We keep being asked for a bare 5-inch FPV quadcopter frame as a kit. The buyers are small drone builders who put their own electronics on it and sell the result. They start on the bench, with the body tied down and the motors at full power, then take it outside to fly, and it will hit grass and gravel. Figure on 1,200 kits a year. They'd pay about €40, so I want material, cutting and hardware under €20. A broken arm is the usual repair: it has to be changed at the field with one hex key, leaving the battery mount and electronics in place, and one spare should suit every corner.

What goes on it: four 2207 motors, 28 mm across, about 40 g each with propeller. They have four M3 holes on a 16 mm circle, need an 8 mm opening for the shaft end, and pull up to 15 N each. Propellers are 127 mm and must stay clear of the body seen from above. Control boards come on 30.5 mm or 20 mm M3 squares, in a stack up to 14 mm tall above its mounts. Behind them goes a video transmitter on a 20 mm M3 square, and in the nose a camera 19 mm wide. It also carries a 260 g battery on a 20 mm strap and a 160 g action camera. Bare frame: no more than 160 g, 240 mm square and 45 mm high, so that it fits their cases.

We have mills, lathes, routers, a laser, a press brake, saws and printers, plus outside moulders, casters, extruders, platers and the usual sheet and fastener merchants. Use whatever suits.

# The design

**What the frame has to survive**

- Each motor pad takes 15 N upward, so the four lift 60 N. Short of a crash, the battery can press on its mount with no more than that.
- The payload is 260 + 160 = 420 g.
- Side blows on the arms and head-on blows on the nose are certain, but the brief gives no energy for them.
- Arm changes are routine, so every arm screw must come out with the boards in place.

**Decisions**

1. **Rotor spacing: a 175 mm square.** The propeller radius is 63.5 mm, so each disc comes to 87.5 − 63.5 = 24 mm from the centre line. The body is 18.5 mm to each side at the tail and 17 mm at the nose. Its tail corners, the closest points, stay 5.9 mm outside the discs. On a 160 mm square the discs would reach in to 16.5 mm and cover the body's edge. A 205 mm square would just fill the 240 mm limit, but the arm's free length would grow from 88 to 110 mm and its bending under thrust would nearly double. A square also makes all four arms alike.

2. **Four separate arms, not a one-piece X.** An X needs a blank of 210 x 210 mm, or 441 cm², and one broken arm scraps it and means moving all four motors. Four arms of about 140 x 22 mm need 123 cm² before cutting gaps. The price aim and the field repair both favour separate arms.

3. **Flat plates, routed from laminate sheet.** Moulded arms would need tools that 1,200 kits a year repay slowly. Routing needs only a program. Every plate is 3K carbon-epoxy. Phenolic sheet costs far less and insulates the boards, but it lacks the stiffness that flight needs. Taking the arm as 10 mm wide and 6 mm thick (I = 180 mm⁴) and phenolic as 7 GPa, the pad would rise 15 x 88.4³ / (3 x 7,000 x 180) = 2.7 mm. In carbon-epoxy at 60 GPa it rises 0.3 mm.

4. **Arm section: 6 mm thick, 14 mm wide at the root, 9.4 mm at the waist.** Taking the outer arm screw as the support, the moment is 15 x 88.4 = 1,326 N mm. The net width there is 14 − 3.03 = 10.97 mm, which gives 1,326 / (10.97 x 6² / 6) = 20 MPa. The carbon sheet bears some 400 MPa in bending. The pad widens to 22 mm for the motor screws. Its forked tip reaches about 17.5 mm past the motor axis, while the motor reaches 14 mm, so an end-on knock meets the prongs before the motor.

5. **Arm clamp: floor plate above, small cross below.** A second full plate would cover about 55 cm². The cross covers about 17 cm² before its holes and still holds all four roots. Two M3 screws go up through each arm, the inner into a press nut in the floor and the outer into a post. With both out, the arm slides outward.
   - The screws stand 28.3 mm apart in holes reamed to 3.03 mm, so they also dowel the arm.
   - At 0.6 N m each screw clamps with about 0.6 / (0.2 x 0.003) = 1,000 N.
   - Under thrust the arm levers on the floor's ear, 42.4 mm from the centre. The inner screw sees 15 x 81.4 / 35.3 = 35 N.
   - Sideways, two faces at friction 0.2 hold 400 N per screw. The outer screw carries 4.1 times the pad's load, so the root slips at about 97 N.

6. **Board screws that don't trap the arms.** Both board squares lie over the arm roots. Their screws rise through 5.9 mm ways in clamp plate and arms and seat 1.8 mm deep in the floor's underside. A 1.65 mm head then sits 0.15 mm inside the floor, and an arm slides out beneath it. The inner arm screws stand on a 10 mm square, inside both board squares.

7. **Body height: ten 20 mm posts.** The inner arm screws end 2.5 mm above the floor, so the lowest board stands 4 mm up. A 14 mm stack then tops out at 18 mm. Stock aluminium standoffs, 5 mm across and threaded through, give 20 mm without a turned part.

8. **Nose: a second layer where it hits.** A 3 mm bumper under the 3 mm floor gives 6 mm of laminate at the front, on four posts. The rear pair leaves 19.6 mm for the camera, the front pair 22.6 mm. Doubling only the nose saves mass over a thicker floor.

9. **Deck: 2.5 mm, with a waist for the strap.** Between the ears the edge steps in over 29.2 mm, so a 20 mm strap can creep no more than 4.6 mm either way. At a slot, 34 − 20 = 14 mm of width remains. With all 60 N at the middle of the 50 mm between ear posts, the stress is 750 / (14 x 2.5² / 6) = 51 MPa. A real pack spreads the load and lowers that. The deck's screw heads stand 1.65 mm proud, so an 80 x 30 mm pad of 5 mm foam, stuck on between them, carries the pack 3.35 mm above them.

**Leads**

Motor leads run along the arms and enter through the open sides between floor and deck. Two holes in the floor take a tie. A 13 mm opening under the video transmitter passes air and leads.

**Making**

- All sheet is routed wet or under extraction: carbon dust harms the lungs and shorts electronics.
- Arms: 6 mm sheet, fibres lengthwise, root holes reamed.
- Floor plate and nose bumper: 3 mm sheet. The floor also gets nut holes and head seats.
- Clamp plate and deck: 2.5 mm sheet, the clamp's fibres along its legs. The deck's edges are broken where the strap lies.
- Bought: ten posts, four press nuts, a self-adhesive EVA foam pad for the battery, and 24 M3 button-head screws in four lengths, all driven by a 2 mm key.

**Assembly**

1. Press the four nuts into the floor from above.
2. Screw on the two tail posts, then the bumper with the four nose posts.
3. Turn the floor upside down on these posts. Lay on the first arm and the clamp plate, and fit the arm's two screws and its ear post. This locates the clamp plate.
4. Slide in each further arm up to the mitres and screw it before taking the next.
5. Tighten the eight arm screws crosswise to 0.6 N m; all others take 0.4 N m. Use removable threadlocker.
6. The builder fits boards, motors and camera. Carbon conducts, so the boards must stand clear of the plates and the motor leads need sleeves along the arms. The deck goes on last with ten screws, and the battery pad is stuck on between them.

**Check against the brief**

- Size, 240 x 240 x 45 mm: met, about 210 x 210 x 40.7 mm over the battery pad.
- Mass, 160 g: open. The frame comes to about 148 g: 75.8 cm³ of sheet at 1.55 g/cm³ makes 118 g, the hardware 28 g and the battery pad 2 g. The camera mounts come on top; all to be weighed together.
- Propellers clear of the body: met, by 5.9 mm at the tail.
- Thrust of 15 N per motor on the bench: met for strength, 20 MPa in the arm. Across the floor's nut holes two arms give 2 x 50 x 25 = 2,500 N mm on 37 − 8.4 = 28.6 mm of width, or 58 MPa.
- Steady flight: to be shown on a built frame. With 40 g on its pad a phenolic arm would ring near √(5,500 / 0.04) / 2π = 59 Hz, low enough to upset the flight controller. The carbon-epoxy arm has a stiffness of 3 x 60,000 x 180 / 88.4³ = 47 N/mm and rings near √(47,000 / 0.04) / 2π = 172 Hz. That leaves out the arm's own mass and any give at its root.
- Payload: met for strength, 51 MPa in the deck at 60 N.
- Motor, board and transmitter fits: met. Each arm has four M3 holes on a 16 mm circle round an 8 mm opening. The floor has 30.5 mm and 20 mm M3 squares at the centre and another 20 mm one behind them.
- Cameras: missed. The nose camera fits, with 0.3 mm each side at the rear posts, but the kit has no mount for either camera. Printed mounts for both must be added; they have 160 − 148 = 12 g to share. Where the cameras' screws lie, how far the nose camera can tilt between floor and deck, and how the action camera is gripped have to be worked out first. The action camera's must keep within the 45 mm height or come off for the case.
- 14 mm stack: met, with 2 mm left under the deck. The strap has to pass through that gap, so a thicker one needs a lower stack.
- 20 mm strap: met, in the deck's 29.2 mm waist.
- Arm change with one key, one spare for all corners: met by layout, provided that the builder's motor screws also take the 2 mm key, as the motor moves to the new arm. Whether the round posts stay still while their screws are undone is to be tested. The clamp has no play, so an arm that drags needs its neighbours' inner screws eased a quarter turn.
- Grass and gravel: to be tested.
- Cost under €20: not costed. Flat routing, one arm pattern and stock hardware serve it; the carbon sheet that flight needs works against it, so the sum has to be done on that sheet.

Other weak spots:

- Only 1.4 mm of sheet lies beside the tail post holes, less at their lead-in. Crash tests must show whether it splits; if it does, the tail posts must move inboard.
- At 1,000 N the ear posts' chamfered ends bear on the floor at about 1,000 / 7.5 = 133 MPa and the press nuts at 1,000 / 10.8 = 93 MPa, to be proved at full torque.
- A pack driven on to a deck screw head in a crash can catch fire. The pad must be squeezed by two thirds before a level pack touches one, but a pack that overhangs the pad can tip lower. The pad's thickness is to be proved in drop tests.

The model below has no camera mounts yet. The mounts, the cost of the carbon sheet and the battery pad's drop tests all hold up release.

design.py (build123d, millimetres) builds the pieces and their assembly, and ends with product, the parts list, where each made piece names the folder of its shop programs. Its other words: bodies: what moves as one, the first standing still; joins: how the copies of a body hold; joints: a tree, each at 0 in the pose drawn; after: joints that move first; lifted: off the floor for this move; order: each copy with the way it comes from, and how far; show: about six seconds of the product at work; comes_out: pulls right out; carries: the load of its use; yearly: how many are made in a year; spec: the ratings, loads, sizes and flows of such a product; tools: tool points with their payload.

FILE: design.py
"""Bare 5-inch FPV quadcopter frame: four arms in a square X, clamped under a floor plate, with a deck on ten posts."""

import math

from build123d import *


# Layout: x to the nose, y to the left, the origin midway between the rotor axes
MOTOR_SQUARE = 175
ARM_ANGLES = (45, 135, 225, 315)
EAR_SQUARE = 50
NUT_SQUARE = 10  # the inner arm screws and their nuts, inside both board squares
TAIL_POST = (-78, 15.5)
BAY_POST = (36.3, 12.3)
NOSE_POST = (77.6, 13.8)
TAIL_X, NOSE_X = -81, 81.5
TAIL_HALF, NOSE_HALF = 18.5, 17

ARM_T = 6
FLOOR_T = 3
BUMPER_T = 3
DECK_T = 2.5
CLAMP_T = 2.5
CORNER_R = 1.5
LEAD_IN = 0.3  # at the mouths that screws enter

# Standard faces
SCREW_D, SCREW_PITCH = 3, 0.5
SCREW_HOLE = 3.2
CLOSE_HOLE = 3.1  # for the arm screws in floor and clamp plate
ROOT_HOLE = 3.03  # reamed, so that its two screws dowel each arm
MOTOR_CROSS = 16  # M3 hole cross of 2207 and 2306 motors
MOTOR_OPENING = 8  # clears the motor's shaft retainer
STACK_LARGE = 30.5  # 30.5 x 30.5 M3 flight controller square
STACK_SMALL = 20  # 20 x 20 M3 flight controller and video transmitter square

# The buyer's board screws (ISO 7380 M3) go up through the closed clamp and seat in the floor, each with a nut on top.
# They hold no arm, and an arm slides out under their heads.
HEAD_WAY = 5.9  # passes the head through clamp plate and arm
HEAD_SEAT = 1.8  # sinks the head into the floor's underside

# Arm, along its own x from the frame's centre
MOTOR_AT = MOTOR_SQUARE / math.sqrt(2)
OUTER_SCREW_AT = EAR_SQUARE / math.sqrt(2)
INNER_SCREW_AT = NUT_SQUARE / math.sqrt(2)
BOARD_SCREWS_AT = (STACK_SMALL / math.sqrt(2), STACK_LARGE / math.sqrt(2))
ROOT_HALF, ROOT_END = 7, 41
ROOT_TIP = 2  # the mitred root's point is cut off
ROOT_PLAY = 0.1  # between neighbouring mitres
WAIST = (81, 4.7)
NECK = (100, 5.3)
PAD_HALF, SHOULDER_AT = 11, 5.8
SCALLOP_HALF = 9.2
PRONG_REACH, PRONG_HALF = 18, 7.1
FORK_REACH = 14.5
POINT_R = 0.4

# Floor plate
FLOOR_EAR_R = ROOT_HALF
FLOOR_TAIL_EAR_X, FLOOR_NOSE_EAR_X = -36.8, 37.3  # where the ears leave the sides
FLOOR_BLEND_R = 3
FLOOR_TAIL_RECESS = [(TAIL_X, 8.8), (-77.3, 5.3)]
FLOOR_NOSE_RECESS = [(NOSE_X, 11), (79.3, 8.3)]
CAMERA_WINDOW_X, CAMERA_WINDOW = 64.5, (21.4, 22.8)
REAR_BAY_X, REAR_OPENING = -51, 13
FLOOR_SLOT_XS, FLOOR_SLOT = (-68, -36, 27.7), (20, 3.4)
FLOOR_VENT = [(13.3, 0), (21.3, -8.5), (21.3, 8.5)]
TIE_HOLE = (-31.5, 14.8)

# Nose bumper, under the floor
BUMPER_X = 31  # rear end

# Clamp plate, under the arms; its legs lie along its own x and y, with the fibres
CLAMP_EDGE = 4.5  # from the screws to a leg's end and outboard edge; toward nose and tail it is flush with the arm
CLAMP_BLEND_R = 6

# Deck
DECK_EAR_R = 4.6
DECK_TAIL_EAR_X, DECK_NOSE_EAR_X = -34.6, 36
STRAP_HALF, STRAP_SHOULDER = 14.6, 21.3  # the waist that locates the battery strap
DECK_BLEND_R = 3
DECK_TAIL_RECESS = [(TAIL_X, 12.5), (-79, 10.3)]
DECK_NOSE_RECESS = [(NOSE_X, 11), (70.8, 7.7)]
DECK_SLOTS, DECK_SLOT_PITCH, DECK_SLOT_MIDDLE = 7, 11.8, -7.8
DECK_SLOT = (20, 4.2)
DECK_MIDDLE_WINDOWS = [[(-62.7, 0), (-51, -12), (-51, 12)], [(54.2, 0), (42.2, 12), (42.2, -12)]]
DECK_SIDE_WINDOWS = [[(-72.3, 12.7), (-72.3, -0.3), (-59.3, 12.7)], [(63, 12.5), (50.3, 12.5), (63, -0.2)]]
SIDE_WINDOW_R = 2.1

# Battery pad, stuck on the deck between the screw heads, which it overtops
BATTERY_PAD_X, BATTERY_PAD = -9, (80, 30)
BATTERY_PAD_T = 5

# Post: a stock round aluminium standoff, M3 right through
POST_D, POST_H = 5, 20
POST_CHAMFER = 0.2

# ISO 7380 button head screws, M3
HEAD_D, HEAD_H, HEAD_RIM, HEAD_TOP = 5.7, 1.65, 0.25, 2.6
KEY_AF, KEY_DEPTH = 2, 1.1
SCREW_POINT = 0.36
SHORT_SCREW, NOSE_SCREW, INNER_SCREW, OUTER_SCREW = 8, 12, 14, 16

# M3 broaching press nut for laminates, pressed into the floor from above: its screw draws it on to its shoulder
NUT_D, NUT_H, NUT_SHANK_H = 5.6, 1.5, 1.5
NUT_SHANK_D = 4.2  # its knurl, 4.7 across, cuts its own grooves in a hole of this size and is drawn plain
NUT_CHAMFER = 0.2

# Undersides; the frame stands on the heads of its arm screws
CLAMP_Z = HEAD_H
ARM_Z = CLAMP_Z + CLAMP_T
FLOOR_Z = ARM_Z + ARM_T
BUMPER_Z = FLOOR_Z - BUMPER_T
POST_Z = FLOOR_Z + FLOOR_T
DECK_Z = POST_Z + POST_H
TOP_Z = DECK_Z + DECK_T


def both_sides(*points):
    """Each point and its twin across the centre line."""
    return [(x, side * y) for x, y in points for side in (1, -1)]


def on_arms(radius):
    """The point at that radius on each arm."""
    return [(radius * math.cos(math.radians(a)), radius * math.sin(math.radians(a))) for a in ARM_ANGLES]


def on_legs(*radii):
    """The points at those radii on each leg of the clamp plate."""
    return [point for r in radii for point in ((r, 0), (0, r), (-r, 0), (0, -r))]


EAR_POSTS = on_arms(OUTER_SCREW_AT)
INNER_SCREWS = on_arms(INNER_SCREW_AT)
TAIL_POSTS = both_sides(TAIL_POST)
NOSE_POSTS = both_sides(BAY_POST, NOSE_POST)
POSTS = EAR_POSTS + TAIL_POSTS + NOSE_POSTS
REAR_STACK = both_sides(*[(REAR_BAY_X + way * STACK_SMALL / 2, STACK_SMALL / 2) for way in (1, -1)])
CENTRE_STACKS = [point for radius in BOARD_SCREWS_AT for point in on_arms(radius)]
FLOOR_HOLES = TAIL_POSTS + NOSE_POSTS + CENTRE_STACKS + REAR_STACK + both_sides(TIE_HOLE)
CLAMP_HOLES = on_legs(INNER_SCREW_AT, OUTER_SCREW_AT)
CLAMP_WAYS = on_legs(*BOARD_SCREWS_AT)
ROOT_HOLES = [(INNER_SCREW_AT, 0), (OUTER_SCREW_AT, 0)]
ROOT_WAYS = [(radius, 0) for radius in BOARD_SCREWS_AT]
MOTOR_HOLES = [(MOTOR_AT + x, y) for x, y in on_arms(MOTOR_CROSS / 2)]


def ear_corner(way, radius, start, end):
    """Where the two flanks of an ear meet: each runs from its foot and touches a circle round the ear post."""
    centre, flanks = Vector(way * EAR_SQUARE / 2, EAR_SQUARE / 2), []
    for foot, turn in ((Vector(start), 1), (Vector(end), -1)):
        lean = math.degrees(math.asin(radius / (centre - foot).length))
        flanks.append(Axis(foot, (centre - foot).rotate(Axis.Z, turn * lean)))
    corner = flanks[0].intersect(flanks[1])
    return corner.X, corner.Y


def ear(way, radius, start, end, start_r, end_r):
    """Corners (x, y, radius) of an ear, from tail to nose."""
    return [(*start, start_r), (*ear_corner(way, radius, start, end), radius), (*end, end_r)]


def rounded(corners, radius):
    return [(x, y, radius) for x, y in corners]


def rounded_outline(corners):
    """A polygon from its corners (x, y, radius)."""
    with BuildSketch(mode=Mode.PRIVATE) as outline:
        Polygon(*[(x, y) for x, y, _ in corners], align=None)
        for x, y, r in corners:
            fillet(outline.vertices().sort_by_distance((x, y, 0))[0], r)
    return outline.sketch


def plate_outline(left_side):
    """A symmetric plate from the corners (x, y, radius) of its left side, listed from tail to nose."""
    return rounded_outline([(x, -y, r) for x, y, r in left_side] + left_side[::-1])


def triangle(corners, radius):
    with BuildSketch(mode=Mode.PRIVATE) as window:
        Polygon(*corners, align=None)
        fillet(window.vertices(), radius)
    return window.sketch


def mouths(face_z, way, points):
    """Places for holes in the face at that height, which looks up (1) or down (-1)."""
    return [Location((x, y, face_z), (0 if way > 0 else 180, 0, 0)) for x, y in points]


def screw_holes(face_z, way, points, d=SCREW_HOLE):
    """Through holes, with their lead-in on that face."""
    with Locations(*mouths(face_z, way, points)):
        CounterSinkHole(d / 2, d / 2 + LEAD_IN, counter_sink_angle=90)


FLOOR_NOSE = rounded([(NOSE_X, NOSE_HALF), *FLOOR_NOSE_RECESS], CORNER_R)


def make_arm():
    """Cut right through and symmetric: any arm fits any corner, either way up."""
    mitre = ROOT_PLAY / math.sqrt(2)
    inner_shoulder, outer_shoulder = (MOTOR_AT - SHOULDER_AT, PAD_HALF), (MOTOR_AT + SHOULDER_AT, PAD_HALF)
    prong = (MOTOR_AT + PRONG_REACH, PRONG_HALF)
    with BuildPart() as arm:
        with BuildSketch() as outline:
            with BuildLine():
                Polyline((ROOT_TIP, ROOT_TIP - mitre), (ROOT_HALF + mitre, ROOT_HALF), (ROOT_END, ROOT_HALF))
                waist = ThreePointArc((ROOT_END, ROOT_HALF), WAIST, NECK)
                TangentArc(NECK, inner_shoulder, tangent=waist % 1)
                ThreePointArc(inner_shoulder, (MOTOR_AT, SCALLOP_HALF), outer_shoulder)
                Line(outer_shoulder, prong)
                mirror(about=Plane.XZ)
                ThreePointArc(prong, (MOTOR_AT + FORK_REACH, 0), (prong[0], -PRONG_HALF))
                Line((ROOT_TIP, ROOT_TIP - mitre), (ROOT_TIP, mitre - ROOT_TIP))
            make_face()
            fillet(outline.vertices().filter_by(lambda v: v.X > NECK[0] + 1), POINT_R)
            with Locations((MOTOR_AT, 0)):
                Circle(MOTOR_OPENING / 2, mode=Mode.SUBTRACT)
        extrude(amount=ARM_T)
        screw_holes(0, -1, MOTOR_HOLES)
        screw_holes(0, -1, ROOT_HOLES, ROOT_HOLE)
        with Locations(*ROOT_WAYS):
            Hole(HEAD_WAY / 2)
    return arm.part


def make_floor_plate():
    # Between the ears the edge follows the arms' sides.
    waist_x = TAIL_HALF - ROOT_HALF * math.sqrt(2)
    side = [
        *rounded([*FLOOR_TAIL_RECESS[::-1], (TAIL_X, TAIL_HALF)], CORNER_R),
        *ear(-1, FLOOR_EAR_R, (FLOOR_TAIL_EAR_X, TAIL_HALF), (-waist_x, TAIL_HALF), FLOOR_BLEND_R, FLOOR_BLEND_R),
        *ear(1, FLOOR_EAR_R, (waist_x, TAIL_HALF), (FLOOR_NOSE_EAR_X, NOSE_HALF), FLOOR_BLEND_R, FLOOR_BLEND_R),
        *FLOOR_NOSE,
    ]
    outline, vent = plate_outline(side), triangle(FLOOR_VENT, CORNER_R)
    with BuildPart() as floor:
        with BuildSketch():
            add(outline)
            add(vent, mode=Mode.SUBTRACT)
            with Locations((CAMERA_WINDOW_X, 0)):
                RectangleRounded(*CAMERA_WINDOW, CORNER_R, mode=Mode.SUBTRACT)
            with Locations((REAR_BAY_X, 0)):
                Circle(REAR_OPENING / 2, mode=Mode.SUBTRACT)
            with Locations(*[(x, 0) for x in FLOOR_SLOT_XS]):
                SlotOverall(*FLOOR_SLOT, rotation=90, mode=Mode.SUBTRACT)
        extrude(amount=FLOOR_T)
        screw_holes(0, -1, FLOOR_HOLES)
        screw_holes(0, -1, EAR_POSTS, CLOSE_HOLE)
        screw_holes(0, -1, INNER_SCREWS, NUT_SHANK_D)
        with Locations(*mouths(0, -1, CENTRE_STACKS)):
            CounterBoreHole(SCREW_HOLE / 2, HEAD_WAY / 2, HEAD_SEAT)
    return floor.part


def make_nose_bumper():
    outline = plate_outline([(BUMPER_X, NOSE_HALF, FLOOR_BLEND_R), *FLOOR_NOSE])
    with BuildPart() as bumper:
        with BuildSketch():
            add(outline)
            with Locations((CAMERA_WINDOW_X, 0)):
                RectangleRounded(*CAMERA_WINDOW, CORNER_R, mode=Mode.SUBTRACT)
        extrude(amount=BUMPER_T)
        screw_holes(0, -1, NOSE_POSTS)
    return bumper.part


def make_clamp_plate():
    end = OUTER_SCREW_AT + CLAMP_EDGE
    left_legs = [
        (ROOT_HALF, -ROOT_HALF, CLAMP_BLEND_R),
        *rounded([(end, -ROOT_HALF), (end, CLAMP_EDGE)], CLAMP_EDGE),
        (CLAMP_EDGE, CLAMP_EDGE, CLAMP_BLEND_R),
        *rounded([(CLAMP_EDGE, end), (-ROOT_HALF, end)], CLAMP_EDGE),
    ]
    outline = rounded_outline(left_legs + [(-x, -y, r) for x, y, r in left_legs])
    with BuildPart() as clamp:
        with BuildSketch():
            add(outline)
        extrude(amount=CLAMP_T)
        screw_holes(0, -1, CLAMP_HOLES, CLOSE_HOLE)
        with Locations(*CLAMP_WAYS):
            Hole(HEAD_WAY / 2)
    return clamp.part


def make_deck():
    side = [
        *rounded([*DECK_TAIL_RECESS[::-1], (TAIL_X, TAIL_HALF)], CORNER_R),
        *ear(-1, DECK_EAR_R, (DECK_TAIL_EAR_X, TAIL_HALF), (-STRAP_HALF, STRAP_SHOULDER), DECK_BLEND_R, DECK_BLEND_R),
        *rounded([(-STRAP_HALF, NOSE_HALF), (STRAP_HALF, NOSE_HALF)], CORNER_R),
        *ear(1, DECK_EAR_R, (STRAP_HALF, STRAP_SHOULDER), (DECK_NOSE_EAR_X, NOSE_HALF), DECK_BLEND_R, DECK_BLEND_R),
        *rounded([(NOSE_X, NOSE_HALF), *DECK_NOSE_RECESS], CORNER_R),
    ]
    outline = plate_outline(side)
    middle_windows = [triangle(corners, CORNER_R) for corners in DECK_MIDDLE_WINDOWS]
    left_windows = [triangle(corners, SIDE_WINDOW_R) for corners in DECK_SIDE_WINDOWS]
    right_windows = [window.mirror(Plane.XZ) for window in left_windows]
    with BuildPart() as deck:
        with BuildSketch():
            add(outline)
            add(middle_windows + left_windows + right_windows, mode=Mode.SUBTRACT)
            with Locations((DECK_SLOT_MIDDLE, 0)), GridLocations(DECK_SLOT_PITCH, 0, DECK_SLOTS, 1):
                SlotOverall(*DECK_SLOT, rotation=90, mode=Mode.SUBTRACT)
        extrude(amount=DECK_T)
        screw_holes(DECK_T, 1, POSTS)
    return deck.part


def make_battery_pad():
    with BuildPart() as pad:
        with BuildSketch():
            RectangleRounded(*BATTERY_PAD, CORNER_R)
        extrude(amount=BATTERY_PAD_T)
    return pad.part


def make_post():
    with BuildPart() as post:
        Cylinder(POST_D / 2, POST_H, align=(Align.CENTER, Align.CENTER, Align.MIN))
        Hole(SCREW_D / 2)
        chamfer(post.edges().filter_by(GeomType.CIRCLE), POST_CHAMFER)
    return post.part


def make_screw(length):
    with BuildPart() as screw:
        with BuildSketch(Plane.XZ):
            with BuildLine():
                Polyline((HEAD_TOP / 2, HEAD_H), (0, HEAD_H), (0, -length), (SCREW_D / 2 - SCREW_POINT, -length), (SCREW_D / 2, SCREW_POINT - length), (SCREW_D / 2, 0), (HEAD_D / 2, 0), (HEAD_D / 2, HEAD_RIM))
                RadiusArc((HEAD_D / 2, HEAD_RIM), (HEAD_TOP / 2, HEAD_H), -HEAD_D / 2)
            make_face()
        revolve(axis=Axis.Z)
        with BuildSketch(Plane.XY.offset(HEAD_H)):
            RegularPolygon(KEY_AF / 2, 6, major_radius=False)
        extrude(amount=-KEY_DEPTH, mode=Mode.SUBTRACT)
    return screw.part


def make_press_nut():
    with BuildPart() as nut:
        Cylinder(NUT_D / 2, NUT_H, align=(Align.CENTER, Align.CENTER, Align.MIN))
        Cylinder(NUT_SHANK_D / 2, NUT_SHANK_H, align=(Align.CENTER, Align.CENTER, Align.MAX))
        Hole(SCREW_D / 2)
        chamfer(nut.faces().sort_by(Axis.Z)[0].edges(), NUT_CHAMFER)
    return nut.part


if __name__ == "__main__":
    arm, post, press_nut = make_arm(), make_post(), make_press_nut()
    short_screw, nose_screw, inner_screw, outer_screw = (make_screw(length) for length in (SHORT_SCREW, NOSE_SCREW, INNER_SCREW, OUTER_SCREW))
    from_below = Rot(180, 0, 0)
    assembly = Compound(children=[
        Pos(0, 0, FLOOR_Z) * make_floor_plate(),  # Floor plate-1
        Pos(0, 0, BUMPER_Z) * make_nose_bumper(),  # Nose bumper-1
        Pos(0, 0, CLAMP_Z) * Rot(0, 0, ARM_ANGLES[0]) * make_clamp_plate(),  # Clamp plate-1
        Pos(0, 0, DECK_Z) * make_deck(),  # Deck-1
        Pos(BATTERY_PAD_X, 0, TOP_Z) * make_battery_pad(),  # Battery pad-1
        *[Pos(0, 0, ARM_Z) * Rot(0, 0, angle) * arm for angle in ARM_ANGLES],  # Arm
        *[Pos(x, y, POST_Z) * post for x, y in POSTS],  # Post
        *[Pos(x, y, POST_Z) * press_nut for x, y in INNER_SCREWS],  # Press nut
        *[Pos(x, y, CLAMP_Z) * from_below * outer_screw for x, y in EAR_POSTS],  # Outer arm screw
        *[Pos(x, y, CLAMP_Z) * from_below * inner_screw for x, y in INNER_SCREWS],  # Inner arm screw
        *[Pos(x, y, BUMPER_Z) * from_below * nose_screw for x, y in NOSE_POSTS],  # Nose screw
        *[Pos(x, y, FLOOR_Z) * from_below * short_screw for x, y in TAIL_POSTS],  # Tail screw
        *[Pos(x, y, TOP_Z) * short_screw for x, y in POSTS],  # Deck screw
    ])


def copies(name, first, last):
    return [f"{name}-{n}" for n in range(first, last + 1)]


SHEET = "3K carbon-epoxy sheet"
CARBON_BLACK = "#1e2021 plastic"
UP, DOWN = [0, 0, 1], [0, 0, -1]
POST_THREAD = {"male": False, "d": SCREW_D, "pitch": SCREW_PITCH, "from": [0, 0, 0], "to": [0, 0, POST_H]}
NUT_THREAD = {"male": False, "d": SCREW_D, "pitch": SCREW_PITCH, "from": [0, 0, NUT_H], "to": [0, 0, -NUT_SHANK_H]}
PAYLOAD_KG = 0.42  # a 260 g battery and a 160 g action camera
THRUST = 15  # newtons from each 2207 motor on a 5-inch propeller

# The kit has no drives: the rotor axes are the four pads' bores. Nothing in it moves in flight.
# Both screws of each arm pass through clamp plate, arm and floor: the inner into a press nut, the outer into the ear post.
# To change an arm, these two come out and it slides free; deck and boards stay on. The clamp has no play by design:
# an arm that drags is freed by easing its neighbours' inner screws a quarter turn from below.
OUTER_UNSCREWED, INNER_UNSCREWED = (-360 * (length + 2) / SCREW_PITCH for length in (OUTER_SCREW, INNER_SCREW))
ARM_PULL = 45
ARM_WAYS = [[x, y, 0] for x, y in on_arms(1)]


def fit_post(n, screw):
    return [{"put": [f"Post-{n}"], "from": UP, "travel": 25}, {"put": [screw], "from": DOWN, "travel": 25}]


def bolt_arm(n):
    return [{"put": [f"Inner arm screw-{n}"], "from": DOWN, "travel": 25}, *fit_post(n, f"Outer arm screw-{n}")]


def slide_in_arm(n):
    return [{"put": [f"Arm-{n}"], "from": ARM_WAYS[n - 1], "travel": ARM_PULL}, *bolt_arm(n)]


product = {
    "name": "5-inch FPV quadcopter frame",
    "yearly": 1200,
    "pieces": {
        "Arm": {"folder": "arm", "material": SHEET, "finish": CARBON_BLACK},
        "Floor plate": {"folder": "floor_plate", "material": SHEET, "finish": CARBON_BLACK},
        "Nose bumper": {"folder": "nose_bumper", "material": SHEET, "finish": CARBON_BLACK},
        "Clamp plate": {"folder": "clamp_plate", "material": SHEET, "finish": CARBON_BLACK},
        "Deck": {"folder": "deck", "material": SHEET, "finish": CARBON_BLACK},
        "Battery pad": {"bought": f"self-adhesive EVA foam pad {BATTERY_PAD[0]} x {BATTERY_PAD[1]} x {BATTERY_PAD_T}", "material": "EVA foam", "finish": "#3a3b3d plastic", "grams": 2},
        "Post": {"bought": f"aluminium round spacer M3 x {POST_H}, threaded, outside {POST_D}", "material": "aluminium", "finish": "black anodised", "grams": 0.75, "threads": [POST_THREAD]},
        "Press nut": {"bought": "knurled broaching press nut M3", "material": "steel", "finish": "blackened steel", "grams": 0.3, "threads": [NUT_THREAD]},
        "Outer arm screw": {"bought": f"ISO7380 M3x{OUTER_SCREW}", "finish": "blackened steel"},
        "Inner arm screw": {"bought": f"ISO7380 M3x{INNER_SCREW}", "finish": "blackened steel"},
        "Nose screw": {"bought": f"ISO7380 M3x{NOSE_SCREW}", "finish": "blackened steel"},
        "Tail screw": {"bought": f"ISO7380 M3x{SHORT_SCREW}", "finish": "blackened steel"},
        "Deck screw": {"bought": f"ISO7380 M3x{SHORT_SCREW}", "finish": "blackened steel"},
    },
    "bodies": {"frame": ["Floor plate-1"], "front right arm": ["Arm-4"], "outer screw": ["Outer arm screw-4"], "inner screw": ["Inner arm screw-4"]},
    "joints": [
        {"name": "outer screw", "type": "screw", "pitch": SCREW_PITCH, "on": "frame", "moves": "outer screw", "at": [*EAR_POSTS[3], POST_Z], "axis": UP, "range": [OUTER_UNSCREWED, 0], "comes_out": True, "lifted": True},
        {"name": "arm change", "type": "slide", "on": "frame", "moves": "front right arm", "at": [*INNER_SCREWS[3], ARM_Z + ARM_T / 2], "axis": ARM_WAYS[3], "range": [0, ARM_PULL], "comes_out": True, "lifted": True,
         "after": {"outer screw": OUTER_UNSCREWED, "inner screw": INNER_UNSCREWED}},
        {"name": "inner screw", "type": "screw", "pitch": SCREW_PITCH, "on": "frame", "moves": "inner screw", "at": [*INNER_SCREWS[3], POST_Z], "axis": UP, "range": [INNER_UNSCREWED, 0], "comes_out": True, "lifted": True},
    ],
    "show": [
        {"move": {"outer screw": OUTER_UNSCREWED, "inner screw": INNER_UNSCREWED}, "seconds": 1.5},
        {"move": {"arm change": ARM_PULL}, "seconds": 1.5},
        {"move": {"arm change": 0}, "seconds": 1.5},
        {"move": {"outer screw": 0, "inner screw": 0}, "seconds": 1.5},
    ],
    "tools": [{"on": "Deck-1", "at": [0, 0, TOP_Z], "payload_kg": PAYLOAD_KG}],
    "carries": [{"on": ["Deck-1"], "newtons": 4 * THRUST}],  # the battery presses on the deck with no more than the four rotors lift
    "spec": {
        "grams": 148,
        "size": [210, 210, 41],
        "mates": [["Floor plate-1", f"holes {STACK_LARGE}"], ["Floor plate-1", f"holes {STACK_SMALL}"], ["Arm-1", f"PCD {MOTOR_CROSS}"]],
        "loads": [{"on": arm, "newtons": THRUST, "way": UP, "at": [x, y, FLOOR_Z]} for arm, (x, y) in zip(copies("Arm", 1, 4), on_arms(MOTOR_AT))],
    },
    "joins": [*[[nut, "Floor plate-1", "press"] for nut in copies("Press nut", 1, 4)], ["Battery pad-1", "Deck-1", "glue"]],
    # The floor stands upside down on its tail and nose posts while the arms go on, and each arm is screwed before the next is taken up.
    # The first arm's screws locate and clock the clamp plate; the other arms slide in under it, up to the mitres.
    # The eight arm screws stay finger-tight until all are in, then take 0.6 N m crosswise; the others take 0.4 N m.
    "order": [
        {"put": ["Floor plate-1"]},
        {"put": copies("Press nut", 1, 4), "from": UP, "travel": 10},
        *[step for n in (1, 2) for step in fit_post(4 + n, f"Tail screw-{n}")],
        {"put": ["Nose bumper-1"], "from": DOWN, "travel": 10},
        *[step for n in (1, 4, 2, 3) for step in fit_post(6 + n, f"Nose screw-{n}")],
        {"put": ["Arm-1"], "from": DOWN, "travel": 15},
        {"put": ["Clamp plate-1"], "from": DOWN, "travel": 10},
        *bolt_arm(1),
        *[step for n in (2, 3, 4) for step in slide_in_arm(n)],
        {"put": ["Deck-1"], "from": UP, "travel": 15},
        {"put": copies("Deck screw", 1, 10), "from": UP, "travel": 15},
        {"put": ["Battery pad-1"], "from": UP, "travel": 15},
    ],
}
